We need an ocean bottom electromagnetic receiver of our own: a lander that goes over the side, sits on the seabed recording the electric and magnetic field, and comes back when we call it, leaving only its ballast. It's for our marine geophysics group, about eight a year. The same people service it on deck, in gloves, so whatever gets handled at sea has to be simple.

It has to work at 6,000 m and record for 30 days (720 hours) at 1 W. Our chargers are for 14.4 V packs. We want two crossed horizontal dipoles at least 9 m long plus all three magnetic components, and the lander mustn't spoil its own signals. Our deck unit calls at 12 kHz. The release must open with 500 kg pulling on it at full depth, we want to see it work before every dive, and a flat recorder battery must never cost us the instrument. Once free it needs 25 kg of lift, and we must be able to find it by day and night. Expect -2 °C in the water and 45 °C on deck. The crane takes 500 kg and can snatch at 2 g. Stowed, it gets 2.8 by 1.2 m of floor and 1.1 m of height. Anything longer must come off by hand and be under 5.8 m.

Aim for 60,000 euros each in parts and work, and under 500 for what stays on the seabed each time. A small metal and plastics job shop will build them. There's no money for moulds or dies, and two people do the assembly.

**Design reasoning**

**What the depth, the crane and the signals ask for**

- Pressure: 1,042 kg/m³ × 9.81 × 6,000 m = 61.3 MPa.
- Release: 500 kg × 9.81 = 4.9 kN on the hook.
- Hoist: 415 kg × 2 g = 8.1 kN on the lifting point.
- Energy: 1 W × 720 h = 720 Wh.
- Signals: no magnetic metal outside the housings, and no bare metal near the electrodes except their own silver.

**Main choices**

| Question | Taken | Rejected, and why |
|---|---|---|
| Lift | Syntactic foam drums | Glass spheres at about 25 kg each: five needed, and one that implodes can take its neighbours with it |
| Electrode carriers | Straight polyethylene pipe | Metal tubes: they conduct and distort the field being measured |
| Release | Motor-driven hook | Corroding wire: a trial before the dive uses it up |
| Housings and frame | Titanium grade 2 | Aluminium 6061: equal yield, but it corrodes beside titanium. Grade 5: thinner walls at a higher price, and the crane has 85 kg in hand |
| Ballast | Baryte concrete | Steel is magnetic; lead takes several times the concrete's share of the 500 euro aim |

**Floats, and a heavy end that comes up last**

The drums are 450 mm in diameter: one of 754 mm, and two of 295 mm with a 169 mm gap. They displace 212 litres, so they lift 212 × (1.03 − 0.54) = 104 kg. The gap holds the releaser and the magnetometer pod, each 116 mm in diameter, so the height stays low.

The logger sits outboard at one end and makes it the heavy one. The freed body therefore tips flag end up, though only by about 30° with two arms in the air, and raises flag, flasher and radio beacon. The 1,200 × 800 × 65 mm slab evens the trim for the fall: it has a 500 × 560 mm window at the logger's end.

**Ten metres between electrodes**

Each arm is 50 × 4.6 mm PE 100 pipe. Flooded, it weighs almost nothing and straightens. A PTFE plug at the tip, 0.3 kg in water, takes the electrode down to the seabed. With straight arms the electrode centres are 10.07 m apart on both diagonals.

An arm with its electrode is 5.13 m long. It slides 410 mm into a socket, and a hand-turned M62 × 3 union nut holds it. The socket is bored to 51.6 mm, because extruded pipe varies in size and roundness.

**Walls against 61 MPa**

The logger tube is 150 mm outside and 102 mm inside; the other two cases are 116 and 78 mm. The weakest plain section is the logger's 104 mm seal bore: √3 × 61.3 × 75² / (75² − 52²) = 204 MPa against a yield of 275 MPa, so it yields at about 82 MPa. Each cap has two O-rings of 90 Shore nitrile, since they have no back-up rings.

**A hook that a small motor can free**

The anchor link hangs 20 mm from the hook's pin, and a cam holds the tip 57 mm above the pin. The tip load is 4.9 × 20/57 = 1.72 kN.

| Item | Load | What carries it |
|---|---|---|
| Tip friction on the cam | 0.3 × 1.72 kN × 15 mm = 7.7 N m | Gearmotor, 15 N m rated, 22 peak |
| Whole shaft with seals and bearings | about 14 N m, an estimate to be tested | The same |
| Sea pushing the shaft in | 61.3 × π/4 × 14.95² = 10.8 kN | Thrust bearing 51102 |
| Side load from the tip, overhung | 1.72 × 68.5/32.5 = 3.6 kN on the bush, 1.9 kN on the bearing | Acetal bush and ball bearing 6902 |
| Motor reaction at peak | 22 / (4 × 0.032) = 172 N a pillar | Four stainless pillars |
| Cam pin at peak | 22 N m / 13.3 mm = 1.65 kN, 84 MPa in shear | 5 mm titanium pin |

If the link sits 6 mm further out, the tip load rises to 2.24 kN and friction by at least 2.3 N m. That passes the motor's rating but stays below its peak. The 936:1 gearbox turns the shaft 120° in 3.75 s. The cam's rim carries the load, so no brake is needed. Two microswitches report locked and open.

**Lifting and letting go**

Two 28 × 3 mm rails carry the floats, logger and base. The bail is a solid 28 mm bar, at an estimated 203 MPa in the 2 g snatch. An 8 mm spine plate takes the anchor's pull from the releaser out to the frame's sides. The slab is cast round a 6 mm titanium link with a closed eye. Four M16 jack screws raise the frame until the link has no play, so the fit doesn't depend on an exact casting.

**Pieces, materials and processes**

At eight a year every piece that the shop makes starts as stock.

| Pieces | Material | Process | What it asks of the shape |
|---|---|---|---|
| Rails, cross tubes, posts | Titanium grade 2 tube | Sawn, drilled, TIG welded | Openings to flood |
| Cheeks, lugs, spine, link, hook blank | Titanium grade 2 plate | Laser cut | Flat outlines |
| Bail, handle | Titanium grade 2 bar | Bent | Radii of 56 and 40 mm |
| Cases, caps, shaft, axles | Titanium grade 2 | Turned, drilled | Round seats |
| Deck, side walls, saddles | HDPE sheet | Routed | Deck and walls hot-gas welded |
| Sockets, hubs, tip adapters | HDPE | Turned | Socket bores and adapter spigots cut for the pipe's tolerance |
| Releaser collars | Acetal | Routed | Split halves |
| Inner plates and discs | Aluminium 6061-T6, ABS | Laser cut | Stacked on pillars |
| Electrode heads and ends | PVC | Turned | Room for potting in the heads |

Floats, pipe, gearmotor, 12 kHz transducer, beacons, connectors, batteries, clock and magnetic sensors are bought.

**Two batteries and quiet wiring**

The logger has a 14.4 V, 66.5 Ah pack: four tiers of 19 cells of 3.5 Ah each, because 56 Ah in the same room would leave almost nothing for the cold. The releaser has eight cells of its own, so a flat logger can't block recovery. Each electrode lead runs inside its arm, across the deck and into one of six ports on the logger; the other two ports serve the pod and data with charging. The logger battery is 1.1 m from the magnetic sensors, but the release motor only about 0.45 m. Its steady field has to be calibrated out.

**Building it, and working on it at sea**

1. Weld the frame; clamp the finished releaser to the spine.
2. Bolt on the saddles and base, set the floats, push the axles through and fit the hubs.
3. Fit the pod, logger, cables, beacons and flag.
4. On deck, open the hook by command, lower the frame over the link, swing the hook shut, lock it, and run the jack screws down. This works the release before every dive.
5. Plug in the arms and turn their nuts by hand.

Two people need a hoist for the assembly: the long float alone weighs 64 kg.

Jacking threads push the caps off their seals. The logger's electronics and battery come out together on the connector cap.

**Check against the brief**

The model that follows still lacks the arms' inner tubes asked for below. They hold up its release to the shop, and so do the sums and prices still open below.

| Target | Verdict |
|---|---|
| 6,000 m | To be tested: the weakest plain section yields at 82 MPa, connectors and valves are rated for 80, beacons for 7,300 m; prove each case at 76 |
| 30 days at 1 W, 14.4 V, −2 to 45 °C | To be tested at −2 °C: 14.4 × 19 × 3.5 = 958 Wh, or 862 without the tenth kept back for the clock, against 720, so the cold may take 16%. A pack of 56 Ah would leave only 725. On deck, 45 °C is the usual charging limit of such cells, so charge them in the shade |
| Dipoles of 9 m | Met: 10.07 m with straight arms |
| Three magnetic components | Met: three sensors, square to each other, on one block in the pod |
| Simple to handle in gloves | To be tested: the arms need no tool, but the jack screws need a spanner |
| Clean magnetic record | To be tested, because of the motor |
| Clean electric record | To be tested with the logger running; plastic arms hold the electrodes about 4.5 m off the lander |
| Release under 500 kg | To be tested: about 14 N m against 15 rated, more with the link off centre; the shaft then bends at up to 2.24 kN × 36 mm / 328 mm³ = 246 MPa, against a yield of 275. The cam pin's hole weakens the shaft's end and turns into the plane of bending before the hook is free; the stress there has still to be worked out |
| Tried before each dive; separate battery; 12 kHz | Met: the hook is opened and locked by command on deck; the releaser has its own eight cells and a 12 kHz transducer |
| 25 kg of lift | To be tested: estimated 32.5 kg |
| Found by day and night | To be tested: estimated to float at 70° without arms, but only about 30° with two arms in the air; whether flag, flasher and antenna then clear the water must be calculated first |
| Crane limit of 500 kg | Met: estimated 415 kg |
| 2 g snatch | Not met: drained arm roots reach an estimated 21 to 24 MPa, the pipe's limit, and warm pipe bears less. A glass-fibre tube inside each root must take the bending, at the cost of a little lift; its wall and length have to be worked out for 2 g at 45 °C and for a tip that still sinks to the seabed |
| Stowage | Met: 2.48 × 1.07 × 0.94 m in 2.8 × 1.2 × 1.1; arms 5.13 m against 5.8, off by hand |
| 60,000 euros; 500 for the ballast | Not costed; grade 2 titanium and concrete serve them, but parts, work and slab have to be priced before release |

design.py (build123d, millimetres) builds the pieces and their assembly, and ends with product, the parts list, where each made piece names the folder of its shop programs. Its other words: bodies: what moves as one, the first standing still; joins: how the copies of a body hold; joints: a tree, each at 0 in the pose drawn; after: joints that move first; holds_by: the pair that keeps a setting, or hand, or load; stops: copies that meet at the end of a range; followers: pushed along until they touch; cables: drawn only; order: each copy with the way it comes from, and how far; show: about six seconds of the product at work; stands: false if it is held, hung or bolted down; comes_out: pulls right out; flexes: a piece that bends as the hinge; yearly: how many are made in a year; spec: the ratings, loads, sizes and flows of such a product; drives: what moves each axis; tools: tool points with their payload. Part 1 of 3:

FILE: design.py
import math
from collections import namedtuple
from functools import cache

from build123d import *

# Heights count from the underside of the anchor slab; x runs from the logger to the flag.


def sin(angle):
    return math.sin(math.radians(angle))


def cos(angle):
    return math.cos(math.radians(angle))


def polar(radius, angles):
    return [(radius * cos(a), radius * sin(a)) for a in angles]


# Metric threads: pitch, clearance hole, across flats, hexagon head, socket head, key, lock nut (hexagon, overall), washer (bore, outside, thick)
Metric = namedtuple("Metric", "pitch clear flats hex_h head_d key nut washer")
M = {
    2: Metric(0.4, 2.4, 4, 1.4, 3.8, 1.5, None, None),
    3: Metric(0.5, 3.4, 5.5, 2, 5.5, 2.5, None, None),
    4: Metric(0.7, 4.5, 7, 2.8, 7, 3, None, None),
    5: Metric(0.8, 5.5, 8, 3.5, 8.5, 4, (4.4, 6.2), None),
    6: Metric(1, 6.6, 10, 4, 10, 5, (5.2, 7), (6.4, 12, 1.6)),
    8: Metric(1.25, 9, 13, 5.3, 13, 6, (6.8, 9.2), (8.4, 16, 1.6)),
    10: Metric(1.5, 11, 16, 6.4, 16, 8, None, (10.5, 20, 0.5)),  # wave washer, drawn flat
    16: Metric(2, 17.5, 24, 10, 24, 14, None, (17, 50, 3)),
}
WASHER_T = M[8].washer[2]
EDGE = 0.5  # broken edges and lead-ins

# Floats: solid drums of syntactic foam, faced to length within 1
FLOAT_D, FLOAT_Z, FLOAT_X = 450, 412, (-205, 295)
LONG_FLOAT, SHORT_FLOAT, FLOAT_GAP, FLOAT_ROUND = 754, 295, 169, 12
FLOAT_BORE, FLOAT_LEAD_IN, FOAM_DENSITY = 31, 4, 0.54
AXLE_D, AXLE_TAP, HUB_PLAY = 30, 34, 1  # the hubs seat on the axle's ends and stand clear of the cheeks
HUB_D, HUB_L, HUB_ROUND, HUB_NECK_D, HUB_NECK_L = 136, 148, 16, 56, 32
HUB_BORE, HUB_BORE_L, HUB_RECESS_D, HUB_RECESS_L = 30.5, 95, 54, 14
HUB_SCREW_Z, HUB_SCREW_L, HUB_SINK_D, HUB_SINK_R, HUB_THREAD_R = 75, 50, 15, 62, 38  # a screw in the hub's side bears on the axle
SPACER_D, SPACER_L = 56, FLOAT_GAP - 1  # the spacer is faced to suit the welded frame

# Frame: the rails rise toward the flag; s runs along them, h square to them
RAIL_RISE, RAIL_MID_X = 10, sum(FLOAT_X) / 2
RAIL_BACK, RAIL_FRONT = -935, 475
TUBE_D, LIGHT_TUBE_D, TUBE_WALL, PLATE_T, FLOOD_D = 28, 20, 3, 6, 10
VENT_D, VENT_AT = 6, 30  # tubes that are welded shut flood and drain through their own walls, this far from each end
INSIDE_Y = 380
RAIL_Y = INSIDE_Y + PLATE_T + TUBE_D / 2
HUB_Y = INSIDE_Y + PLATE_T + HUB_PLAY
AXLE_L = 2 * (HUB_Y + HUB_BORE_L)
CROSS_S = MID_S, INNER_S, OUTER_S = -8, -525, -900
COPE_SHORT, COPE_PLAY = 7, 0.2  # a coped tube ends this far short of the axis that it meets
CENTRE_FOOT_Z, REAR_FOOT_Z = 108, 150
FOOT_L, FOOT_H, FOOT_PITCH = 96, 40, 66
CHEEK_OUTLINE = [(-290, -14), (-42, -14), (-32, -45), (16, -45), (26, -14), (203, -14), (203, -86), (290, -86), (290, 14), (100, 14), (54, 106), (22, 106), (-6, 82), (-290, 86)]
GUSSET_OUTLINE = [(-28, 24), (28, 24), (112, 8), (112, -14), (6, -108), (-40, -102)]
TAB_L, TAB_H = 62, 44
LUG_D, LUG_DROP = 48, 38
BAIL_D, BAIL_S, BAIL_KNEE, BAIL_R, BAIL_SLOPE = 28, 38, 136, 56, 45  # stout enough in grade 2 for a snatch of 2 g
BAIL_Y = INSIDE_Y + PLATE_T + BAIL_D / 2
BAIL_PEAK = BAIL_KNEE + BAIL_Y * sin(BAIL_SLOPE) / cos(BAIL_SLOPE)
BAIL_APEX = BAIL_PEAK - BAIL_R * (1 / cos(BAIL_SLOPE) - 1)
HANDLE_D, HANDLE_Y, HANDLE_L, HANDLE_R = 20, 69, 610, 40  # solid bar, like the bail
CAP_HEAD, CAP_PLUG, RAIL_BORE = 10, 25, TUBE_D - 2 * TUBE_WALL
PLUG_D = RAIL_BORE - 0.3  # bonded in


def on_rail(s, h=0):
    """x and z of a point in the rails' own coordinates."""
    return RAIL_MID_X + s * cos(RAIL_RISE) - h * sin(RAIL_RISE), FLOAT_Z + s * sin(RAIL_RISE) + h * cos(RAIL_RISE)


SPINE_X = on_rail(MID_S)[0] + TUBE_D / 2
TOP_TUBE_H = (on_rail(BAIL_S)[0] - SPINE_X + LIGHT_TUBE_D / 2) / sin(RAIL_RISE)
TOP_TUBE_Y = (BAIL_PEAK - TOP_TUBE_H) * cos(BAIL_SLOPE) / sin(BAIL_SLOPE)
TOP_VENT_Y = TOP_TUBE_Y - BAIL_D - VENT_AT
SPINE_Z, SPINE_W, SPINE_T, WING_TIP = (340, 668), 156, 8, (368, 518)
WINDOW, WINDOW_AT = (190, 64), (230, 462)
POSTS = [(MID_S, CENTRE_FOOT_Z), (INNER_S, REAR_FOOT_Z)]

# Base and anchor
SLAB_L, SLAB_W, SLAB_T, SLAB_JOINTS = 1200, 800, 65, (-430, -75, 90, 260)
# The logger's end is the heavy one, so that the released body floats flag up. The slab evens that out for the fall: it is of baryte concrete,
# with a window under the deck at the logger's end. Its weight then hangs under the link, and the whole under the bail
CONCRETE_DENSITY, SLAB_WINDOW, SLAB_WINDOW_X = 3.4, (500, 560, 90), -280
DECK_X, DECK_T, DECK_GAP = (-530, 590), 15, 10
DECK_Z = SLAB_T + DECK_GAP
DECK_TOP = DECK_Z + DECK_T
LINK_WAY = (120, 70)  # wide, for the frame leaves the slab flag end first
DRAIN_D, DRAINS = 50, [(-330, -120), (-330, 120), (80, -260), (80, 260)]
# Four jack screws, turned from above, stand on the slab and raise the frame until the link has no play; a nut locks each.
# They take up a link that stands 9 low to 18 high; slab and frame together stray by 8
JACK_BLOCK, JACK_L, JACK_NUT_H, JACK_Y = (60, 60, 40), 110, 14.8, 320
JACKS = [(x, y) for x in (DECK_X[0] + JACK_BLOCK[0] / 2, DECK_X[1] - JACK_BLOCK[0] / 2) for y in (-JACK_Y, JACK_Y)]
# Their tapered seats in the slab guide the frame down over the link: a hole locates, a slot clocks, two are wide, for the deck shrinks 0.8% in the cold deep
SEAT_NARROW, SEAT_WIDE, SEAT_DEPTH, SEAT_DRAFT = 21, 44, 12, 10
WALL_T, WALL_TOP, WALL_CORNER, CRADLE_GAP = 25, 225, (62, 40), 3
LEAD_D, POD_CABLE_D, LANE_PITCH, CABLE_SQUEEZE = 6, 8, 12, 0.3
LANES = [((n - 2) * LANE_PITCH, d) for n, d in enumerate(4 * [LEAD_D] + [POD_CABLE_D])]
COMB, COMB_X, COMB_SCREW_Y = (96, 15, 20), (-170, -390), 39  # two clamps are screwed down over the five leads, which stay on the deck
COMB_SCREWS = [(x, side * COMB_SCREW_Y) for x in COMB_X for side in (-1, 1)]

# Arms: PE pipe 50 x 4.6 to EN 12201-2, which comes up to 50.4 outside, 1.4 oval, and 39.6 to 41.2 inside; each bore that slides on it is machined
ARM_D, ARM_WALL, ARM_Z, ARM_X = 50, 4.6, 142, (-275, 435)
ARM_IN, ARM_OUT, ARM_LEVEL = 330, 4320, 110
# The pipes are straight, and their weighted tips lie on the seabed as two square dipoles of 10 m. In air they sag under their own weight to this curve (angle, radius)
SAG = ((25, 2800), (14, 11000))
Arm = namedtuple("Arm", "x y heading")
ARMS = [Arm(ARM_X[0], -INSIDE_Y, 225), Arm(ARM_X[1], INSIDE_Y, 45), Arm(ARM_X[1], -INSIDE_Y, 315), Arm(ARM_X[0], INSIDE_Y, 135)]
SOCKET_D, SOCKET_WALL, SOCKET_BORE, SOCKET_OUT = 63, 8.6, 51.6, 80  # thick pipe, bored through; it ends outside the wall
SOCKET_L = ARM_IN + SOCKET_OUT
# A union nut, turned by hand, draws a collar on the arm against the socket's mouth; thread M62 x 3
UNION_D, UNION_PITCH, UNION_THREAD, UNION_RUN_OUT = 62, 3, 30, 6
ARM_COLLAR_D, ARM_COLLAR_L, ARM_FIT = 58, 18, 0.4  # bored to the largest pipe, which it draws round
UNION_NUT_D, UNION_GRIP, UNION_RELIEF_D, UNION_RELIEF_L, UNION_LIP, UNION_LIP_BORE = 76, 28, 62.6, 15, 8, 52
UNION_NUT_L = UNION_GRIP + ARM_COLLAR_L + UNION_LIP
CHOCK_W, CHOCK_H, CHOCK_T, CHOCK_AT = 96, 93, 25, (45, 215)
ARM_SLOT_L, SOCKET_FIT = 118, SOCKET_D + 0.3
GUARD_BORE, GUARD_BORE_L, TIP_PLAY = 41.5, 36, 0.3  # both ends of the guard are bored
TIP_D, TIP_BACK_D, TIP_BORE, TIP_COLLAR, TIP_BACK, TIP_FRONT = GUARD_BORE - TIP_PLAY, 39.4, 18, 40, 40, 35
TIP_WAY, TIP_WAY_TO, TIP_DRAIN_D, TIP_DRAIN_AT = 30, 32, 16, 18  # the arm floods and vents through four mouths in the adapter, and drains in 5 s
TIP_SCREW_IN, SEAT_D, SEAT_L, TIP_RECESS = 15, 35.5, 6, (26, 12)
GUARD_L, GUARD_HOLE_D, GUARD_HOLES = 310, 14, range(65, 266, 40)
NOSE_L, NOSE_ROUND, NOSE_PLUG = 130, 10, 34.6  # the plug is the tip's weight: PTFE, 0.3 kg in water, so that no metal lies by the electrode
BUFFER, BUFFER_ROOM = (29.5, 3), 2.4  # an O-ring holds the electrode against its seat

# Silver / silver chloride electrode, 35 x 250
ELECTRODE_D, ELECTRODE_L, SLEEVE_BORE, SPIGOT_L = 35, 250, 31, 6
SPIGOT_D = SLEEVE_BORE + 0.1  # knurled, and pressed into the sleeve
HEAD_L, END_L, POT_D, POT_FROM = 40, 8, 20, 14
CONNECTOR_TAIL, LEAD_FROM, LEAD_SOCKET, LEAD_SOCKET_BORE, LEAD_PLUG = 28, 100, (15, 9), 9.6, (18, 70)
FOIL_W, FOIL_T, FOIL_Z, CONTACT_D, CONTACT_L = 11, 0.5, (18, 232), 2.5, 12

# Pressure cases: outside, bore, seal bore, tube length. Two O-rings of 3.53 cord a cap, squeezed 20%
# The walls yield at 85 MPa, 1.4 times the sea at 6000 m; each case is proved at 76 MPa, and all that passes through its caps is bought for 80
Case = namedtuple("Case", "d bore seal length")
LOGGER, RELEASER, POD = Case(150, 102, 104, 712), Case(116, 78, 80, 410), Case(116, 78, 80, 240)
FLANGE_T, SPIGOT_T, SEAL_L, CAP_PLAY, SEAL_LEAD = 22, 24, 26, 0.08, (1, 2.5)
CAP_T = FLANGE_T + SPIGOT_T
PORT_FLANGE_T = 36  # the logger's connector cap is thicker for its six ports
CORD, GLAND_DEPTH, GLAND_W, GLANDS = 3.53, 2.8, 4.8, (5, 14)
CORD_SHORE = 90  # Shore A: the caps' O-rings are of hard nitrile, for they have no back-up rings
CAP_SCREW_ANGLES, CAP_TAP, COUNTERBORE_D, CAP_GRIP = (45, 135, 225, 315), 13, 10.5, 15.5
JACKING_ANGLES, JACKING_THREAD = (0, 180), 12  # two M6 screws push a cap off its O-rings
PORT_D, PORT_PITCH, PORT_TAP, PORT_DRILL, PORT_STUD = 11.11, 1.27, 16, 9.9, 13  # 7/16-20 UNF bulkhead connector
# The relief valve of each battery case stands in the rim of a cap, 7/16-20 UNF
VALVE_Z, VALVE_SPOT, VALVE_DRILL_L, VALVE_WAY, VALVE_WAY_IN = 11, (19, 1), 21, 5, 8.5

# Logger
LOGGER_X, LOGGER_Z, LOGGER_END = -675, 360, 385
LOGGER_Y = PORT_FLANGE_T - LOGGER_END  # the tube's near end
PORT_R, PORT_RISE = 27, 12
PORTS = [(x, y + PORT_RISE) for x, y in polar(PORT_R, range(0, 360, 60))]
SADDLE_Y, SADDLE_T, SHOULDER_DROP, SADDLE_TAP, KEEL_Z, KEEL_ROUND = 235, 30, 20, 35, -160, 40
SADDLE_OUTLINE = [(-310, 45), (-210, 45), (-210, -75), (-128, -75), (-128, -SHOULDER_DROP), (238, -SHOULDER_DROP), (238, -105), (65, -195), (-85, -230), (-265, -230), (-300, -160)]
STRAP_T, STRAP_R, STRAP_HALF, STRAP_SCREW_X = 2, 4, 120, 104
LINER_T, LINER_SQUEEZE = 3, 0.5
DOWEL_D, DOWEL_L, DOWEL_PROUD, DOWEL_HOLE = 8, 24, 4, (8.1, 4.5)  # in the near saddle: locates and clocks the logger
STRAP_BOW = LOGGER.d / 2 + LINER_T - LINER_SQUEEZE
TRAY_L, TRAY_W, TRAY_T, TRAY_DROP, TRAY_TAB_W, TRAY_TAB_H, TRAY_NECK = 330, 90, 3, 18, 40, 26, 16
TRAY_SCREWS, TRAY_TAP, TRAY_BEND_R = [(-12, -35), (12, -35)], 12, 3
BOARD_T, BOARD_HOLE, BOARD_INSET, STANDOFF_D, STANDOFF_L = 1.6, 3.2, 4.5, 4.2, 10
Board = namedtuple("Board", "w l y")
AMPLIFIER, RECORDER = Board(88, 80, 74), Board(88, 120, 184)
# Where the leads plug in, on each board
AMPLIFIER_PLUGS = {"electrode 1": (31, -34), "electrode 2": (23, -34), "electrode 3": (8, -34), "electrode 4": (0, -34), "fluxgate": (-21, -34), "logger": (0, 35)}
LOGGER_PLUGS = {"amplifier": (0, -53), "data": (-25, -53), "battery": (-22, 52), "clock": (10, 52)}
RELEASE_PLUGS = {"transducer": (0, 0), "battery": (14, 13), "motor": (12, 24), "locked": (31, -7), "open": (31, 1)}
PLUG_H = 6
CLOCK, CLOCK_Y, CLOCK_SCREW_X = (50, 45, 16), 288, 18
BULKHEAD_D, BULKHEAD_T, BULKHEAD_WAY, TIE_L = 100, 15, 14, 325
CELL_PITCH, SHRINK_SLEEVE, PACK_L, PACK_SEAT = 18.6, 0.2, 275, (94, 4)
TIE_R, TIE_ANGLES = 45, (30, 150, 210, 330)  # the rods pass over the flats of the pack's sleeve
# Four hexagon rods, screwed into the connector cap, carry the battery when the chassis is out of its tube
CHASSIS_RODS, ROD_AF, ROD_STUD, ROD_RELIEF, ROD_TAP, ROD_SINK = [(i * 30, j * 31) for i in (-1, 1) for j in (-1, 1)], 12, 11, (4.6, 2), 18, (9.5, 8)

# Releaser; heights from the lower face of its bottom cap
COLLAR_BACK, COLLAR_H, COLLAR_Z = 67, 40, (365, 560)
COLLAR_GAP, COLLAR_EAR, COLLAR_R, COLLAR_BOLT_Y = 1, 50, 70, 67
RELEASER_X, RELEASER_Z = SPINE_X + SPINE_T + COLLAR_BACK, 280  # its lower end
BAND_D, BAND_W, BAND_Z = 124, 10, COLLAR_Z[1] + COLLAR_H / 2 - RELEASER_Z - FLANGE_T  # a band on the tube rests on the upper collar
TRANSDUCER_D, TRANSDUCER_H, TRANSDUCER_TAP, WIRE_WAY = 86, 60, 22, 8
CAGE_POST_D, CAGE_POST_WALL, CAGE_H, CAGE_T, CAGE_BORE = 10, 1.5, 64, 4, 80  # the guard over the transducer
RELEASE_TURN = 120
SHAFT_BORE, SHAFT_D, SHAFT_Z, SEAL_BORE = 15, 14.95, (-18, 86), 15.05  # only the bush and the ball bearing touch the shaft
# The shaft's sea end is stepped down behind a cone of 17 degrees, so that its pin hole passes clear of the O-rings
STUB_BORE, STUB_D, STUB_CONE = 13.5, 13.45, (-6.5, -4)
# The parts that time the release go together one way only: both cross pins lie off the axis, one screw of the bearing housing is out of step, and a dowel clocks the fork
PIN_OFFSET, HOUSING_ANGLES = 1, (0, 90, 180, 280)
FORK_DOWEL_ANGLE, FORK_DOWEL_L, FORK_DOWEL_IN, FORK_DOWEL_DEPTH, FORK_DOWEL_HOLE = 90, 16, 8, 10, 5.5
SHAFT_GLANDS, SHAFT_GLAND_D, SHAFT_GLAND_W, SHAFT_RING, SHAFT_CORD, BACKUP_T = (20, 28), 18.2, 4, 14.5, 2, 1.2  # grooves in the cap
BEARING_D, BEARING_T, BEARING_RACE, END_PLAY, BEARING_RELIEF = 28, 7, (19.2, 19.6), 0.3, (23, 0.7)  # ball bearing 6902
REGISTER_D, REGISTER_DEPTH, REGISTER_PLAY, REGISTER_L = 70, 2, 0.05, 2.5  # centres the bearing housing in the cap
HOUSING_Z = CAP_T - REGISTER_DEPTH
BEARING_SEATS = (HOUSING_Z - BEARING_T, 57)
SHOULDER_D, THRUST_COLLAR_D, THRUST_COLLAR_Z, THRUST_COLLAR_T = 18, 26, HOUSING_Z + 0.5, 6
THRUST_D, THRUST_T, THRUST_Z = 28, 9, THRUST_COLLAR_Z + THRUST_COLLAR_T  # thrust ball bearing 51102
THRUST_WASHER_T, THRUST_RELIEF_D = 3, 29  # only the housing washer is seated
BUSH_D, BUSH_L, PRESS = 19, 16, 0.1  # its bore closes by the interference, and the cam traps it
DISC_D, HOUSING_T, HOUSING_WAY, HOUSING_TAP = 76, 22, 17, 13
HOUSING_TOP = HOUSING_Z + HOUSING_T
HOUSING_SCREWS, HOUSING_SINK_D, HOUSING_SINK_L = polar(30, HOUSING_ANGLES), 9.5, 6
PILLARS, PILLAR_STUD, PILLAR_L = polar(32, CAP_SCREW_ANGLES), 10, (60, 125, 105, 12)
# Subminiature switch DIN 41635 B: its pin lies 2.75 off its middle and points at the shaft; it trips 8.4 +- 0.5 from the line of its holes.
# Each sits on a slotted carrier, set so that the coupling holds its pin 0.4 past that point; a flat lets it out by 1.4
SWITCH, SWITCH_BACK, SWITCH_OFFSET, SWITCH_ANGLES, SWITCH_R, SWITCH_PITCH = (10.2, 19.8, 6.4), 2.9, 2.75, (-7, 173), 23, 9.5
TERMINAL, TERMINALS = (3.5, 0.5, 3.2), (-8.3, 0.5, 7.8)  # solder lugs behind the base: common, open, closed
SWITCH_HOLES = [(SWITCH_R, SWITCH_OFFSET + side * SWITCH_PITCH / 2) for side in (-1, 1)]
CARRIER, CARRIER_PITCH, CARRIER_SLIDE, CARRIER_TAP = (11, 34.5, 4), 27.5, 1, 8
CARRIER_SLOTS = [(SWITCH_R, SWITCH_OFFSET + side * CARRIER_PITCH / 2) for side in (-1, 1)]
FLAT_ANGLES = (SWITCH_ANGLES[0], SWITCH_ANGLES[1] + RELEASE_TURN)  # one faces its switch when locked, the other when open
# Oldham coupling: a slider between two slotted hubs takes up 1 mm of offset between gearbox and shaft
COUPLING_D, COUPLING_L, COUPLING_Z, COUPLING_PIN_AT, COUPLING_PIN_L = 30, 24, HOUSING_TOP + 1, 12.5, 28
OLDHAM_SLOT, OLDHAM_TONGUE, OLDHAM_PLAY, SLIDER_T, MOTOR_HUB_L, SET_SCREW_AT, SET_SCREW_L = (8, 4), (7.9, 3.6), 0.4, 4, 23, 14, 8
MOTOR_HUB_Z = COUPLING_Z + COUPLING_L + SLIDER_T + OLDHAM_PLAY
CAM_FLAT, CAM_FLAT_L, PIN_D, PLUNGER = 13.6, 9, 5, (2.4, 5)
KEY_W, KEY_L, KEY_TOP, KEYWAY_TOP = 4, 16, 7.5, 7.8  # parallel key DIN 6885 A 4 x 4 x 16 on the gearbox's shaft
MOTOR_PLATE_T, DISC_T, WIRE_HOLE, WIRE_HOLE_D, GROMMET = 5, 3, polar(31, [27])[0], 8, (6, 10, 1.5)
GEARBOX, MOTOR, GEARBOX_PILOT, GEARBOX_SCREWS, OUTPUT = (42, 70), (32, 52), 25, polar(17.5, (0, 90, 180, 270)), (12, 30)
OUTPUT_PLAY = 0.03
MOTOR_PLATE_Z = HOUSING_TOP + PILLAR_L[0]
MOTOR_Z = MOTOR_PLATE_Z + MOTOR_PLATE_T
SHELF_Z = MOTOR_Z + PILLAR_L[1]
CRADLE_Z = SHELF_Z + DISC_T
LID_Z = CRADLE_Z + DISC_T + PILLAR_L[2]
RELEASE_BOARD_Z = LID_Z + DISC_T + PILLAR_L[3]
C_CELL_D, C_PACK_L, CRADLE_PLAY, CUSHION_D, CUSHION_T = 26, 105, 0.5, 54, 4

# Release cam and hook, both anodised (type II, AMS 2488) against galling; the hook's outline is measured from its pin
CAM_D, CAM_L, CAM_TOP, CAM_BORE_L, CAM_STEP, CAM_PIN_AT = 45, 31, -1, 18, 6, 10
TRACK_R, TRACK_DEPTH, GATE = (6.5, 15), 10, 110  # the gate lets the hook out from 35 degrees before the end of the turn; the switch stops the motor about 20 before it
HOOK_X, HOOK_Z, HOOK_T, HOOK_HUB_R, HOOK_BORE, HOOK_SWING = -25, -85, 10, 13, 14, 145
HOOK_SEAT, HOOK_BACK, HOOK_THROAT, HOOK_FRONT = 8, -22, 29, 49  # the seat lies above the pin, so that the link slides off the open hook
TIP_X, TIP_Z, TIP_R = (32.3, 40.3), (51, 61), TRACK_R[1] - 0.2
HOOK_OUTLINE = [(-6, HOOK_SEAT), (-6, HOOK_BACK), (HOOK_FRONT, HOOK_BACK), (HOOK_FRONT, 34), (TIP_X[1], TIP_Z[0]), (TIP_X[1], TIP_Z[1]), (TIP_X[0], TIP_Z[1]), (TIP_X[0], TIP_Z[0]), (HOOK_THROAT, HOOK_SEAT)]
HOOK_PIN_D, HOOK_PIN_HEAD, HOOK_PIN_THREAD, HOOK_BUSH_FLANGE, HOOK_BUSH_L = 10, (18, 4), 13, (20, 1), 4.5
HOOK_BUSH_D, HOOK_BUSH_BORE = HOOK_BORE + 0.06, 10.3  # 0.34 of play once pressed in, 0.24 when the laminate has swollen by 2%
HOOK_JOURNAL_D, HOOK_PIN_SHORT, HOOK_RELIEF = HOOK_PIN_D - 0.1, 0.4, (6.2, 2.4)
RING_T, RING_BORE, FORK_Y, FORK_T, STOP_D = 12, 48, 6.7, 8, 10
STOP_ON_HOOK = (22, HOOK_BACK - STOP_D / 2)
STOP = (STOP_ON_HOOK[0] * cos(HOOK_SWING) + STOP_ON_HOOK[1] * sin(HOOK_SWING), STOP_ON_HOOK[1] * cos(HOOK_SWING) - STOP_ON_HOOK[0] * sin(HOOK_SWING))
FORK_TOP = -HOOK_Z - RING_T
FORK_OUTLINE = [(-28, FORK_TOP), (0, FORK_TOP), (0, 40), (11, 18), (11, -14), (-20, -14), (-47, -2), (-47, 22), (-28, 50)]
FORK_W = 2 * (FORK_Y + FORK_T)

# Anchor link: a closed eye, cast into the slab round two bars. The frame is lowered straight over it with the hook open; the hook is swung shut
# through the eye and locked by command, which tries the release before each dive. The eye may stand 6 off its place each way
LINK_T, LINK_W, LINK_CROWN, LINK_ROUND, LINK_EYE, LINK_FOOT, LINK_FOOT_W = 6, 56, 18, 24, (24, 104, 6), (8, 40), 88
LINK_X, LINK_Z = RELEASER_X + HOOK_X + 20, RELEASER_Z + HOOK_Z + HOOK_SEAT
REBAR_D, REBAR_X, REBAR_L, REBAR_HOLE, REBARS = 12, 0, 560, 12.5, [(-28, 23), (28, 23)]

# Fluxgate pod
POD_X, POD_FOOT_D, POD_FOOT_H, SINK_D = 470, 130, 40, 18
POD_BOLTS, POD_TAP = polar(30, (0, 110, 250)), 18  # uneven, so that the pod fits in one heading only
BLOCK_W, BLOCK_H, BLOCK_SCREWS, BLOCK_TAP = 50, 60, [(19, 19), (-19, -19)], 13
ELEMENT_W, ELEMENT_T, POD_PILLARS, POD_PILLAR_L = 26, 8, polar(30, (90, 210, 330)), 45
TILT_MODULE = (24, 20, 7)

# Beacons and flag
BEACON_D, BEACON_PITCH, BEACON_DIP, BEACON_X, BEACON_Z = 40, 52, 10, 430, 434
BEACON_TAIL, BEACON_L, FLASHER_HEAD, RADIO_HEAD, WHIP = 45, 335, (44, 85), (46, 50), (5, 80)
CLAMP_W, CLAMP_H, CLAMP_T, CLAMP_SLIT, CLAMP_PLAY, CLAMP_BOLT_X = 104, 52, 20, 2, 0.1, 30
BEACON_THREAD = (32, 12)  # M32 x 1.5
BEACON_PLATE = (90, -20, 72)
BEACON_Y = RAIL_Y + TUBE_D / 2 + PLATE_T + CLAMP_H / 2
STAFF_D, STAFF_L, STAFF_BUSH_L, STAFF_BORE = 16, 1060, 60, 16.1
FLAG_W, FLAG_T, FLAG_FLY, FLAG_SLEEVE = 245, 1, [(105, -378), (-57, -360)], 300

UP, DOWN = (Align.CENTER, Align.CENTER, Align.MIN), (Align.CENTER, Align.CENTER, Align.MAX)


# ---------------------------------------------------------------- features


def boss(d, z0, z1, mode=Mode.ADD):
    with Locations((0, 0, z0)):
        Cylinder(d / 2, z1 - z0, align=UP, mode=mode)


def bore(d, z0, z1):
    boss(d, z0, z1, Mode.SUBTRACT)


def groove(d, outside, z0, z1):
    with BuildSketch(Plane.XY.offset(z0)) as ring:
        Circle(outside / 2 + 1)
        Circle(d / 2, mode=Mode.SUBTRACT)
    extrude(ring.sketch, z1 - z0, mode=Mode.SUBTRACT)


def drilled_depth(d, thread):
    return thread + 3 * M[d].pitch


def tapped(d, thread):
    """A blind tapped hole, down from the present locations."""
    bore(d, -thread, 0)
    bore(d - M[d].pitch, -drilled_depth(d, thread), 0)


def on_face(z, points, under=False):
    return Locations([Location((x, y, z), (180 * under, 0, 0)) for x, y in points])


def cross_hole(d, at, along):
    with Locations(Plane(at, z_dir=along)):
        Cylinder(d / 2, 400, mode=Mode.SUBTRACT)


def radial_hole(d, z, r0, r1):
    """A hole along +y, from one radius out to another."""
    with Locations(Location((0, 0, z), (-90, 0, 0))):
        bore(d, r0, r1)


def rims(part, *circles):
    """The round edges about the z axis with the given (diameter, height)."""
    rounds = part.edges().filter_by(GeomType.CIRCLE)
    return [e for e in rounds for d, z in circles if abs(e.radius - d / 2) < 1e-4 and (e.arc_center - Vector(0, 0, z)).length < 1e-4]


def outline(points, radius):
    with BuildSketch() as shape:
        Polygon(*points, align=None)
        fillet(shape.vertices(), radius)
    return shape.sketch.face() if shape.sketch.face().normal_at().Z > 0 else -shape.sketch.face()


@cache
def ring(d, inside, length):
    with BuildPart() as piece:
        boss(d, 0, length)
        bore(inside, 0, length)
    return piece.part


# ---------------------------------------------------------------- frame


def make_rail():
    return ring(TUBE_D, RAIL_BORE, RAIL_FRONT - RAIL_BACK)


def make_cross_tube():
    with BuildPart() as piece:
        boss(TUBE_D, 0, 2 * INSIDE_Y)
        bore(RAIL_BORE, 0, 2 * INSIDE_Y)
        for z in (VENT_AT, 2 * INSIDE_Y - VENT_AT):
            cross_hole(VENT_D, (0, 0, z), (0, 1, 0))
    return piece.part


def post_height(s, foot_z):
    return on_rail(s)[1] - foot_z + FOOT_H / 2


def post(height):
    with BuildPart() as piece:
        boss(TUBE_D, 0, height - COPE_SHORT)
        bore(RAIL_BORE, 0, height)
        cross_hole(TUBE_D + COPE_PLAY, (0, 0, height + COPE_PLAY / 2), (cos(RAIL_RISE), 0, sin(RAIL_RISE)))  # coped to the rail
    return piece.part


def make_centre_post():
    return post(post_height(*POSTS[0]))


def make_rear_post():
    return post(post_height(*POSTS[1]))


def make_top_tube():
    with BuildPart() as piece:
        boss(LIGHT_TUBE_D, COPE_SHORT - TOP_TUBE_Y, TOP_TUBE_Y - COPE_SHORT)
        bore(LIGHT_TUBE_D - 2 * TUBE_WALL, -TOP_TUBE_Y, TOP_TUBE_Y)
        for side in (-1, 1):  # coped to the bail's legs
            cross_hole(BAIL_D + COPE_PLAY, (0, 0, side * TOP_TUBE_Y), (0, -sin(BAIL_SLOPE), side * cos(BAIL_SLOPE)))
            cross_hole(VENT_D, (0, 0, side * TOP_VENT_Y), (0, 1, 0))
    return piece.part


def make_bail():
    foot = TUBE_D / 2
    with BuildPart() as piece:
        with BuildLine(Plane.YZ):
            FilletPolyline((-BAIL_Y, foot), (-BAIL_Y, BAIL_KNEE), (0, BAIL_PEAK), (BAIL_Y, BAIL_KNEE), (BAIL_Y, foot), radius=BAIL_R)
        with BuildSketch(Plane((0, -BAIL_Y, foot))):
            Circle(BAIL_D / 2)
        sweep()
    return piece.part


def make_handle():
    with BuildPart() as piece:
        with BuildLine():
            FilletPolyline((0, -HANDLE_Y), (HANDLE_L, -HANDLE_Y), (HANDLE_L, HANDLE_Y), (0, HANDLE_Y), radius=HANDLE_R)
        with BuildSketch(Plane((0, -HANDLE_Y, 0), z_dir=(1, 0, 0))):
            Circle(HANDLE_D / 2)
        sweep()
    return piece.part


def make_cheek():
    with BuildPart() as piece:
        extrude(outline(CHEEK_OUTLINE, 12), PLATE_T)
        with PolarLocations(FLOAT_X[1] - RAIL_MID_X, 2, -RAIL_RISE):
            Hole((AXLE_D + 0.5) / 2)
    return piece.part


def make_gusset():
    with BuildPart() as piece:
        extrude(outline(GUSSET_OUTLINE, 8), PLATE_T)
    return piece.part


def make_end_tab():
    with BuildPart() as piece:
        with BuildSketch():
            SlotOverall(TAB_L, TAB_H)
        extrude(amount=PLATE_T)
    return piece.part


def make_foot():
    with BuildPart() as piece:
        with BuildSketch():
            RectangleRounded(FOOT_L, FOOT_H, 10)
            with GridLocations(FOOT_PITCH, 0, 2, 1):
                Circle(M[8].clear / 2, mode=Mode.SUBTRACT)
        extrude(amount=PLATE_T)
    return piece.part


def make_saddle_lug():
    with BuildPart() as piece:
        with BuildSketch():
            SlotCenterPoint((0, -LUG_DROP / 4 - 4), (0, 0), LUG_D)
            Circle((TUBE_D + 0.4) / 2, mode=Mode.SUBTRACT)
            with Locations((0, -LUG_DROP)):
                Circle(M[8].clear / 2, mode=Mode.SUBTRACT)
        extrude(amount=PLATE_T)
    return piece.part


def collar_holes():
    return [(way * COLLAR_BOLT_Y, z - SPINE_Z[0]) for z in COLLAR_Z for way in (-1, 1)]


def make_spine():
    """Carries the releaser; its wings take the anchor's weight out to the cheeks and hold the bail's knees apart."""
    side = [(SPINE_W / 2, SPINE_Z[0]), (INSIDE_Y, WING_TIP[0]), (INSIDE_Y, WING_TIP[1]), (SPINE_W / 2, WING_TIP[1]), (SPINE_W / 2, COLLAR_Z[1] + COLLAR_H), (SPINE_W / 2 - COLLAR_H / 2, SPINE_Z[1])]
    handle_z = FLOAT_Z + (SPINE_X + SPINE_T / 2 - RAIL_MID_X) * sin(RAIL_RISE) / cos(RAIL_RISE)
    with BuildPart() as piece:
        with BuildSketch():
            add(outline([(y, z - SPINE_Z[0]) for y, z in side + [(-y, z) for y, z in side[::-1]]], 6))
            with Locations([(way * HANDLE_Y, handle_z - SPINE_Z[0]) for way in (-1, 1)]):
                SlotOverall(HANDLE_D + 2, HANDLE_D + 0.2, rotation=90, mode=Mode.SUBTRACT)
            with Locations([(way * WINDOW_AT[0], WINDOW_AT[1] - SPINE_Z[0]) for way in (-1, 1)]):
                SlotOverall(*WINDOW, mode=Mode.SUBTRACT)
            with Locations(collar_holes()):
                Circle(8 / 2, mode=Mode.SUBTRACT)
        extrude(amount=SPINE_T)
    return piece.part


def make_beacon_plate():
    width, low, high = BEACON_PLATE
    with BuildPart() as piece:
        extrude(outline([(-width / 2, low), (width / 2, low), (width / 2, high), (-width / 2, high)], 8), PLATE_T)
        with GridLocations(2 * CLAMP_BOLT_X, 0, 2, 1):
            Hole(M[6].clear / 2)
    return piece.part


def rail_plug(length, inside):
    with BuildPart() as piece:
        boss(TUBE_D, 0, CAP_HEAD)
        boss(PLUG_D, -length, 0)
        bore(inside, -length, CAP_HEAD)
        chamfer(rims(piece, (PLUG_D, -length), (TUBE_D, CAP_HEAD)), 1)
    return piece.part


def make_rail_cap():
    return rail_plug(CAP_PLUG, FLOOD_D)


def make_staff_bush():
    return rail_plug(STAFF_BUSH_L, STAFF_BORE)


# ---------------------------------------------------------------- floats


@cache
def drum(length):
    with BuildPart() as piece:
        boss(FLOAT_D, -length / 2, length / 2)
        fillet(piece.edges().filter_by(GeomType.CIRCLE), FLOAT_ROUND)
        Hole(FLOAT_BORE / 2)
        chamfer(rims(piece, (FLOAT_BORE, -length / 2), (FLOAT_BORE, length / 2)), FLOAT_LEAD_IN)
    return piece.part


def make_axle():
    with BuildPart() as piece:
        boss(AXLE_D, -AXLE_L / 2, AXLE_L / 2)
        chamfer(piece.edges().filter_by(GeomType.CIRCLE), 1)
        for end in (-1, 1):
            with on_face(end * AXLE_L / 2, [(0, 0)], under=end < 0):
                tapped(16, AXLE_TAP)
    return piece.part


def make_hub():
    with BuildPart() as piece:
        boss(HUB_NECK_D, 0, HUB_NECK_L)
        boss(HUB_D, HUB_NECK_L, HUB_L)
        fillet(rims(piece, (HUB_D, HUB_L)), HUB_ROUND)
        bore(HUB_BORE, 0, HUB_BORE_L)
        bore(M[16].clear, 0, HUB_L)
        bore(HUB_RECESS_D, HUB_L - HUB_RECESS_L, HUB_L)
        chamfer(rims(piece, (HUB_D, HUB_NECK_L)), 3)
        chamfer(rims(piece, (HUB_NECK_D, 0), (HUB_BORE, 0), (HUB_RECESS_D, HUB_L)), 1)
        for d, r in ((8, 0), (M[8].clear, HUB_THREAD_R), (HUB_SINK_D, HUB_SINK_R)):
            radial_hole(d, HUB_SCREW_Z, r, HUB_D)
    return piece.part


def make_float_spacer():
    return ring(SPACER_D, FLOAT_BORE, SPACER_L)


# ---------------------------------------------------------------- base and anchor


def make_deck():
    with BuildPart() as piece:
        extrude(outline([(DECK_X[0], -INSIDE_Y), (DECK_X[1], -INSIDE_Y), (DECK_X[1], INSIDE_Y), (DECK_X[0], INSIDE_Y)], 3), DECK_T)
        with BuildSketch():
            with Locations((LINK_X, 0)):
                SlotOverall(*LINK_WAY, rotation=90)
        extrude(amount=DECK_T, mode=Mode.SUBTRACT)
        with Locations(DRAINS):
            Hole(DRAIN_D / 2)
        with Locations(JACKS):
            Hole(M[16].clear / 2)
        with Locations(COMB_SCREWS):
            Hole(5 / 2)
        with on_face(0, [(POD_X + x, y) for x, y in POD_BOLTS], under=True):
            CounterSinkHole(M[8].clear / 2, SINK_D / 2, DECK_T, 90)
    return piece.part


def make_cable_clamp():
    width, height, thickness = COMB
    with BuildPart() as piece:
        with BuildSketch() as side:
            Rectangle(width, height, align=(Align.CENTER, Align.MIN))
            fillet(side.vertices().group_by(Axis.Y)[-1], 3)
            for y, d in LANES:
                with Locations((y, 0)):
                    SlotOverall(2 * (d - CABLE_SQUEEZE), d, rotation=90, mode=Mode.SUBTRACT)
        extrude(amount=thickness)
        for side in (-1, 1):
            cross_hole(M[5].clear, (side * COMB_SCREW_Y, 0, thickness / 2), (0, 1, 0))
    return piece.part


def foot_bolts():
    return [(on_rail(s)[0] + side * FOOT_PITCH / 2, z) for s, z in POSTS for side in (-1, 1)]


def make_side_wall():
    height = WALL_TOP - DECK_TOP
    with BuildPart() as piece:
        with BuildSketch() as side:
            Polygon((DECK_X[0], 0), (DECK_X[1], 0), (DECK_X[1], height), (DECK_X[0] + WALL_CORNER[0], height), (DECK_X[0], height - WALL_CORNER[1]), align=None)
            with Locations([(x, FLOAT_Z - DECK_TOP) for x in FLOAT_X]):
                Circle(FLOAT_D / 2 + CRADLE_GAP, mode=Mode.SUBTRACT)
            fillet([v for v in side.vertices() if v.Y > 0], 10)
            with Locations((ARM_X[0] + WALL_T / 2, ARM_Z - DECK_TOP), (ARM_X[1] - WALL_T / 2, ARM_Z - DECK_TOP)):
                SlotOverall(ARM_SLOT_L, SOCKET_FIT, mode=Mode.SUBTRACT)
            with Locations([(x, z - DECK_TOP) for x, z in foot_bolts()]):
                Circle(M[8].clear / 2, mode=Mode.SUBTRACT)
        extrude(amount=WALL_T)
    return piece.part


def make_socket_chock():
    foot = DECK_TOP - ARM_Z
    with BuildPart() as piece:
        with BuildSketch() as side:
            with Locations((0, foot)):
                Rectangle(CHOCK_W, CHOCK_H, align=(Align.CENTER, Align.MIN))
            fillet(side.vertices().group_by(Axis.Y)[-1], 36)
            Circle(SOCKET_FIT / 2, mode=Mode.SUBTRACT)
        extrude(amount=CHOCK_T)
    return piece.part


def make_arm_socket():
    with BuildPart() as piece:
        boss(SOCKET_D, 0, SOCKET_L - UNION_THREAD - UNION_RUN_OUT)
        boss(UNION_D, 0, SOCKET_L)
        bore(SOCKET_BORE, 0, SOCKET_L)
        chamfer(rims(piece, (UNION_D, SOCKET_L), (SOCKET_BORE, SOCKET_L)), EDGE)
    return piece.part


def make_jack_block():
    with BuildPart() as piece:
        Box(*JACK_BLOCK, align=UP)
        Hole(16 / 2)
    return piece.part


@cache
def make_anchor_link():
    (sole, instep), top = LINK_FOOT, LINK_Z + LINK_CROWN
    half = [(LINK_FOOT_W / 2, sole), (LINK_FOOT_W / 2, instep), (LINK_W / 2, instep), (LINK_W / 2, top)]
    with BuildPart() as piece:
        with BuildSketch() as side:
            Polygon(*half, *[(-y, z) for y, z in half[::-1]], align=None)
            fillet([v for v in side.vertices() if v.Y == top], LINK_ROUND)
            fillet([v for v in side.vertices() if v.Y in LINK_FOOT], 6)
            with Locations((0, LINK_Z)):
                RectangleRounded(*LINK_EYE, align=(Align.CENTER, Align.MAX), mode=Mode.SUBTRACT)
            with Locations(REBARS):
                Circle(REBAR_HOLE / 2, mode=Mode.SUBTRACT)
        extrude(amount=LINK_T)
    return piece.part


@cache
def make_anchor_slab():
    with BuildPart() as piece:
        with BuildSketch():
            Rectangle(SLAB_L, SLAB_W)
            with Locations((SLAB_WINDOW_X, 0)):
                RectangleRounded(*SLAB_WINDOW, mode=Mode.SUBTRACT)
        extrude(amount=SLAB_T)
        chamfer(piece.edges().filter_by(Plane.XY) + [e for e in piece.edges().filter_by(Axis.Z) if abs(e.center().X) == SLAB_L / 2], 3)
        with Locations([(x, side * SLAB_W / 2, 0) for x in SLAB_JOINTS for side in (-1, 1)]):
            Box(6, 6, SLAB_T, rotation=(0, 0, 45), align=UP, mode=Mode.SUBTRACT)  # joints of the shuttering
        with BuildSketch(Plane.XY.offset(SLAB_T - SEAT_DEPTH)):
            with Locations(JACKS[0]):
                Circle(SEAT_NARROW / 2)
            with Locations(JACKS[2]):
                SlotOverall(SEAT_WIDE, SEAT_NARROW)
            with Locations(JACKS[1], JACKS[3]):
                Circle(SEAT_WIDE / 2)
        extrude(amount=SEAT_DEPTH, taper=-SEAT_DRAFT, mode=Mode.SUBTRACT)
        with BuildSketch(Plane.YZ.offset(LINK_X - LINK_T / 2)):
            add(Face(make_anchor_link().faces().sort_by(Axis.Z)[0].outer_wire()))
        extrude(amount=LINK_T, dir=(1, 0, 0), mode=Mode.SUBTRACT)
        with BuildSketch(Plane.YZ.offset(REBAR_X)):
            with Locations(REBARS):
                Circle(REBAR_D / 2)
        extrude(amount=REBAR_L, mode=Mode.SUBTRACT)
    return piece.part


# ---------------------------------------------------------------- arms and electrodes


def along_arm(s):
    """The place s along an arm from its root, z pointing to the tip."""
    x, z, slope, left = min(s, ARM_LEVEL), 0, 0, max(s - ARM_LEVEL, 0)
    for angle, radius in SAG:
        turn = min(angle, math.degrees(left / radius))
        x, z = x + radius * (sin(slope + turn) - sin(slope)), z + radius * (cos(slope + turn) - cos(slope))
        slope, left = slope + turn, left - radius * math.radians(turn)
    return Location((x + left * cos(slope), 0, z - left * sin(slope)), (0, 90 + slope, 0))


def arm_axis(start, end):
    with BuildLine(Plane.XZ) as axis:
        run = Line((start, 0), (ARM_LEVEL, 0))
        for angle, radius in SAG:
            run = JernArc(run @ 1, run % 1, radius, -angle)
        PolarLine(run @ 1, end - ARM_LEVEL - sum(r * math.radians(a) for a, r in SAG), direction=run % 1)
    return axis.line


def make_arm_lead():
    """From its in-line plug to its push-on socket. The 0.6 m of slack that lets the plug out at the arm's root is drawn straight"""
    end = ARM_OUT + TIP_COLLAR + TIP_FRONT - SEAT_L - CONNECTOR_TAIL
    axis = arm_axis(LEAD_FROM, end)
    with BuildPart() as piece:
        with BuildSketch(Plane.YZ.offset(LEAD_FROM)):
            Circle(LEAD_D / 2)
        sweep(path=axis)
        with Locations(along_arm(LEAD_FROM)):
            boss(LEAD_PLUG[0], 0, LEAD_PLUG[1])
        with Locations(along_arm(end)):
            boss(LEAD_SOCKET[0], -LEAD_SOCKET[1], LEAD_SOCKET[1])
            bore(LEAD_SOCKET_BORE, 0, LEAD_SOCKET[1])
    return piece.part


def make_arm():
    axis = arm_axis(-ARM_IN, ARM_OUT)
    with BuildPart() as piece:
        with BuildSketch(Plane.YZ.offset(-ARM_IN)):
            Circle(ARM_D / 2)
            Circle(ARM_D / 2 - ARM_WALL, mode=Mode.SUBTRACT)
        sweep(path=axis)
    return piece.part


def make_arm_collar():
    with BuildPart() as piece:
        boss(ARM_COLLAR_D, 0, ARM_COLLAR_L)
        bore(ARM_D + ARM_FIT, 0, ARM_COLLAR_L)
        chamfer(rims(piece, (ARM_COLLAR_D, ARM_COLLAR_L), (ARM_D + ARM_FIT, ARM_COLLAR_L)), EDGE)
    return piece.part

def make_union_nut():
    """Knurled outside."""
    lip = UNION_NUT_L - UNION_LIP
    with BuildPart() as piece:
        boss(UNION_NUT_D, 0, UNION_NUT_L)
        bore(UNION_LIP_BORE, 0, UNION_NUT_L)
        bore(UNION_D, 0, lip)
        bore(UNION_RELIEF_D, lip - UNION_RELIEF_L, lip)
        chamfer(rims(piece, (UNION_NUT_D, 0), (UNION_NUT_D, UNION_NUT_L), (UNION_LIP_BORE, UNION_NUT_L), (UNION_D, 0)), 1)
    return piece.part


def make_tip_adapter():
    front = TIP_COLLAR + TIP_FRONT
    with BuildPart() as piece:
        boss(TIP_BACK_D, -TIP_BACK, 0)
        boss(ARM_D, 0, TIP_COLLAR)
        boss(TIP_D, TIP_COLLAR, front)
        bore(TIP_BORE, -TIP_BACK, front)
        bore(TIP_WAY, -TIP_BACK, TIP_WAY_TO)
        bore(TIP_RECESS[0], front - TIP_RECESS[1], front)
        bore(SEAT_D, front - SEAT_L, front)
        chamfer(rims(piece, (TIP_BACK_D, -TIP_BACK), (TIP_D, front)), 1)
        for along in ((1, 0, 0), (0, 1, 0)):
            cross_hole(TIP_DRAIN_D, (0, 0, TIP_DRAIN_AT), along)
        radial_hole(5, TIP_COLLAR + TIP_SCREW_IN, 0, ARM_D)
    return piece.part


def make_electrode_guard():
    with BuildPart() as piece:
        boss(ARM_D, 0, GUARD_L)
        bore(ARM_D - 2 * ARM_WALL, 0, GUARD_L)
        for z in (0, GUARD_L - GUARD_BORE_L):
            bore(GUARD_BORE, z, z + GUARD_BORE_L)
        for z in GUARD_HOLES:
            cross_hole(GUARD_HOLE_D, (0, 0, z), (0, 1, 0))
            cross_hole(GUARD_HOLE_D, (0, 0, z - GUARD_HOLES.step / 2), (1, 0, 0))
        for z in (TIP_SCREW_IN, GUARD_L - TIP_SCREW_IN):
            radial_hole(M[5].clear, z, 0, ARM_D)
    return piece.part


def make_guard_plug():
    with BuildPart() as piece:
        boss(TIP_D, -NOSE_PLUG, 0)
        boss(ARM_D, 0, NOSE_L)
        fillet(rims(piece, (ARM_D, NOSE_L)), NOSE_ROUND)
        bore(GUARD_HOLE_D, -NOSE_PLUG, NOSE_L)
        bore(SEAT_D, -NOSE_PLUG, SEAT_L - NOSE_PLUG)
        chamfer(rims(piece, (TIP_D, -NOSE_PLUG)), 1)
        radial_hole(5, -TIP_SCREW_IN, 0, ARM_D)
    return piece.part


def make_electrode_head():
    with BuildPart() as piece:
        boss(ELECTRODE_D, 0, HEAD_L)
        boss(SPIGOT_D, HEAD_L, HEAD_L + SPIGOT_L)
        bore(10, 0, POT_FROM)
        bore(POT_D, POT_FROM, HEAD_L + SPIGOT_L)
        chamfer(rims(piece, (ELECTRODE_D, 0), (SPIGOT_D, HEAD_L + SPIGOT_L)), EDGE)
    return piece.part


def make_electrode_end():
    with BuildPart() as piece:
        boss(ELECTRODE_D, 0, END_L)
        boss(SPIGOT_D, -SPIGOT_L, 0)
        chamfer(rims(piece, (SPIGOT_D, -SPIGOT_L)), EDGE)
    return piece.part


@cache
def make_electrode_connector():
    with BuildPart() as piece:
        with BuildSketch(Plane.XY.offset(-5)):
            RegularPolygon(9, 6, major_radius=False)
        extrude(amount=5)
        boss(10, -CONNECTOR_TAIL, POT_FROM)
        boss(CONTACT_D, POT_FROM, POT_FROM + CONTACT_L)
        with Locations((0, 0, -16)):
            Torus(5, 2.5)
    return piece.part


@cache
def make_silver_foil():
    with BuildPart() as piece:
        with Locations((0, (CONTACT_D + FOIL_T) / 2, FOIL_Z[0])):
            Box(FOIL_W, FOIL_T, FOIL_Z[1] - FOIL_Z[0], align=UP)
    return piece.part


def make_potting():
    with BuildPart() as piece:
        boss(POT_D, POT_FROM, HEAD_L + SPIGOT_L)
        with Locations((0, 0, POT_FROM)):
            Box(CONTACT_D + 0.2, CONTACT_D + 0.2, CONTACT_L, align=UP, mode=Mode.SUBTRACT)
        add(make_silver_foil(), mode=Mode.SUBTRACT)
    return piece.part


def make_electrode_filler():
    with BuildPart() as piece:
        boss(SLEEVE_BORE, HEAD_L + SPIGOT_L, ELECTRODE_L - END_L - SPIGOT_L)
        add(make_silver_foil(), mode=Mode.SUBTRACT)
    return piece.part


# ---------------------------------------------------------------- pressure cases


def cap_screws(case, angles=CAP_SCREW_ANGLES):
    return polar((case.d + case.seal) / 4, angles)


@cache
def pressure_tube(case):
    with BuildPart() as piece:
        boss(case.d, 0, case.length)
        bore(case.bore, 0, case.length)
        for z, under in ((0, True), (case.length, False)):
            with on_face(z, [(0, 0)], under):
                bore(case.seal, -SEAL_L, 0)
                Cone(case.seal / 2, case.seal / 2 + SEAL_LEAD[0], SEAL_LEAD[1], align=DOWN, mode=Mode.SUBTRACT)  # lead-in for the O-rings
            with on_face(z, cap_screws(case), under):
                tapped(6, CAP_TAP)
    return piece.part


@cache
def cap_blank(case, flange=FLANGE_T, sunk=True):
    """The flange stands on z = 0, the spigot hangs under it."""
    spigot = case.seal - CAP_PLAY
    with BuildPart() as piece:
        boss(case.d, 0, flange)
        boss(spigot, -SPIGOT_T, 0)
        chamfer(rims(piece, (spigot, -SPIGOT_T), (case.d, flange)), EDGE)
        for depth in GLANDS:
            groove(case.seal - 2 * GLAND_DEPTH, spigot, -depth - GLAND_W, -depth)
        with Locations(cap_screws(case)):
            bore(M[6].clear, 0, flange)
            if sunk:
                bore(COUNTERBORE_D, CAP_GRIP, flange)
        with Locations(cap_screws(case, JACKING_ANGLES)):
            bore(6, 0, flange)
            bore(M[6].clear, JACKING_THREAD, flange)
    return piece.part


def ports(points, flange=FLANGE_T):
    with Locations(points):
        bore(PORT_D, flange - PORT_TAP, flange)
        bore(PORT_DRILL, -SPIGOT_T, flange)


def valve_seat(case):
    return case.d / 2 - VALVE_SPOT[1]


def valve_way(case):
    return case.seal / 2 - VALVE_WAY_IN


def valve_port(case):
    """In from the rim, then down into the case."""
    seat, way = valve_seat(case), valve_way(case)
    for d, r in ((VALVE_SPOT[0], seat), (PORT_D, seat - PORT_TAP), (PORT_DRILL, seat - VALVE_DRILL_L), (VALVE_WAY, way - VALVE_WAY)):
        radial_hole(d, VALVE_Z, r, case.d)
    with Locations((0, way)):
        bore(VALVE_WAY, -SPIGOT_T, VALVE_Z)


def dowel_along_tube():
    return -SADDLE_Y - SADDLE_T / 2 - LOGGER_Y


def make_logger_tube():
    with BuildPart() as piece:
        add(pressure_tube(LOGGER))
        radial_hole(DOWEL_HOLE[0], dowel_along_tube(), LOGGER.d / 2 - DOWEL_HOLE[1], LOGGER.d)
    return piece.part


def make_logger_blind_cap():
    return cap_blank(LOGGER)


def make_logger_connector_cap():
    with BuildPart() as piece:
        add(cap_blank(LOGGER, PORT_FLANGE_T))
        ports(PORTS, PORT_FLANGE_T)
        valve_port(LOGGER)
        with on_face(-SPIGOT_T, TRAY_SCREWS, under=True):
            tapped(5, TRAY_TAP)
        with on_face(-SPIGOT_T, CHASSIS_RODS, under=True):
            tapped(6, CAP_TAP)
    return piece.part


def make_releaser_tube():
    with BuildPart() as piece:
        add(pressure_tube(RELEASER))
        with Locations((0, 0, BAND_Z)):
            add(ring(BAND_D, RELEASER.d, BAND_W))
    return piece.part


def make_transducer_cap():
    with BuildPart() as piece:
        add(cap_blank(RELEASER, sunk=False))
        bore(WIRE_WAY, -SPIGOT_T, FLANGE_T)
        valve_port(RELEASER)
        with Locations((0, 0, FLANGE_T)):
            tapped(16, TRANSDUCER_TAP)
    return piece.part


def make_shaft_cap():
    with BuildPart() as piece:
        add(cap_blank(RELEASER, sunk=False))
        register = REGISTER_DEPTH - SPIGOT_T
        floor = register + BEARING_T + END_PLAY
        bore(REGISTER_D, -SPIGOT_T, register)
        bore(SEAL_BORE, -SPIGOT_T, FLANGE_T)
        bore(BUSH_D, FLANGE_T - BUSH_L, FLANGE_T)
        bore(BEARING_D, -SPIGOT_T, floor)
        bore(BEARING_RELIEF[0], floor, floor + BEARING_RELIEF[1])
        chamfer(rims(piece, (REGISTER_D, -SPIGOT_T), (BEARING_D, register), (BUSH_D, FLANGE_T)), EDGE)
        for z in SHAFT_GLANDS:
            bore(SHAFT_GLAND_D, FLANGE_T - z - SHAFT_GLAND_W, FLANGE_T - z)
        with on_face(register, [(x, -y) for x, y in HOUSING_SCREWS], under=True):
            tapped(5, HOUSING_TAP)
        with on_face(FLANGE_T, cap_screws(RELEASER, [-FORK_DOWEL_ANGLE])):
            bore(PIN_D, -FORK_DOWEL_DEPTH, 0)
    return piece.part


def make_pod_tube():
    return pressure_tube(POD)


def make_pod_bottom_cap():
    with BuildPart() as piece:
        add(cap_blank(POD))
        with on_face(FLANGE_T, POD_BOLTS):
            tapped(8, POD_TAP)
        with on_face(-SPIGOT_T, [(x, -y) for x, y in BLOCK_SCREWS], under=True):
            tapped(5, BLOCK_TAP)
    return piece.part


def make_pod_top_cap():
    with BuildPart() as piece:
        add(cap_blank(POD))
        ports([(0, 0)])
        with on_face(-SPIGOT_T, POD_PILLARS, under=True):
            tapped(4, HOUSING_TAP)
    return piece.part


@cache
def make_bulkhead_connector():
    with BuildPart() as piece:
        with BuildSketch():
            RegularPolygon(9.5, 6, major_radius=False)
        extrude(amount=7)
        boss(PORT_D, -PORT_STUD, 0)
        boss(15.5, 7, 27)
    return piece.part


@cache
def make_cable_plug():
    with BuildPart() as piece:
        boss(22, 9, 40)
        with PolarLocations(11.5, 8):
            bore(3, 12, 37)
        with Locations((0, 0, 40)):
            Cone(8, 5, 16, align=UP)
        bore(15.5, 9, 27)
    return piece.part


def make_relief_valve():
    with BuildPart() as piece:
        with BuildSketch():
            RegularPolygon(8, 6, major_radius=False)
        extrude(amount=8)
        boss(14, 8, 20)
        boss(PORT_D, -PORT_STUD, 0)
        bore(VALVE_WAY, -PORT_STUD, 8)
    return piece.part


# ---------------------------------------------------------------- logger


def make_saddle():
    with BuildPart() as piece:
        with BuildSketch() as side:
            Polygon(*SADDLE_OUTLINE[::-1], align=None)
            fillet([v for v in side.vertices() if v.Y > KEEL_Z], 8)
            fillet([v for v in side.vertices() if (v.X, v.Y) in SADDLE_OUTLINE], KEEL_ROUND)
            Circle(LOGGER.d / 2, mode=Mode.SUBTRACT)
            for x, z in (on_rail(INNER_S), on_rail(OUTER_S)):
                with Locations((x - LOGGER_X, z - LOGGER_Z)):
                    SlotCenterPoint((0, LUG_DROP), (0, 0), TUBE_D + 1, mode=Mode.SUBTRACT)
                    with Locations((0, -LUG_DROP)):
                        Circle(M[8].clear / 2, mode=Mode.SUBTRACT)
        extrude(amount=SADDLE_T)
        with Locations([Location((side * STRAP_SCREW_X, -SHOULDER_DROP, SADDLE_T / 2), (-90, 0, 0)) for side in (-1, 1)]):
            tapped(8, SADDLE_TAP)
        with Locations(Location((0, DOWEL_PROUD - LOGGER.d / 2, SADDLE_T / 2), (-90, 0, 0))):
            bore(DOWEL_D - 0.1, -DOWEL_L, 0)
    return piece.part


def make_logger_strap():
    inside, outside, foot = STRAP_BOW, STRAP_BOW + STRAP_T, STRAP_T - SHOULDER_DROP
    with BuildPart() as piece:
        with BuildSketch(Plane.XZ) as section:
            with Locations((0, -SHOULDER_DROP)):
                Rectangle(2 * STRAP_HALF, STRAP_T, align=(Align.CENTER, Align.MIN))
                Rectangle(2 * outside, SHOULDER_DROP, align=(Align.CENTER, Align.MIN))
            Circle(outside, 180, align=(Align.CENTER, Align.MIN))
            Circle(inside, mode=Mode.SUBTRACT)
            Rectangle(2 * inside, SHOULDER_DROP, align=(Align.CENTER, Align.MAX), mode=Mode.SUBTRACT)
            for x, z, radius in ((outside, foot, STRAP_R), (inside, -SHOULDER_DROP, STRAP_R + STRAP_T)):
                fillet([v for v in section.vertices() if math.dist((abs(v.X), v.Y), (x, z)) < 1e-3], radius)
        extrude(amount=SADDLE_T / 2, both=True)
        with GridLocations(2 * STRAP_SCREW_X, 0, 2, 1):
            Hole(M[8].clear / 2)
    return piece.part


def make_strap_liner():
    with BuildPart() as piece:
        with BuildSketch(Plane.XZ):
            Circle(STRAP_BOW, 180, align=(Align.CENTER, Align.MIN))
            Circle(STRAP_BOW - LINER_T, mode=Mode.SUBTRACT)
        extrude(amount=SADDLE_T / 2, both=True)
    return piece.part
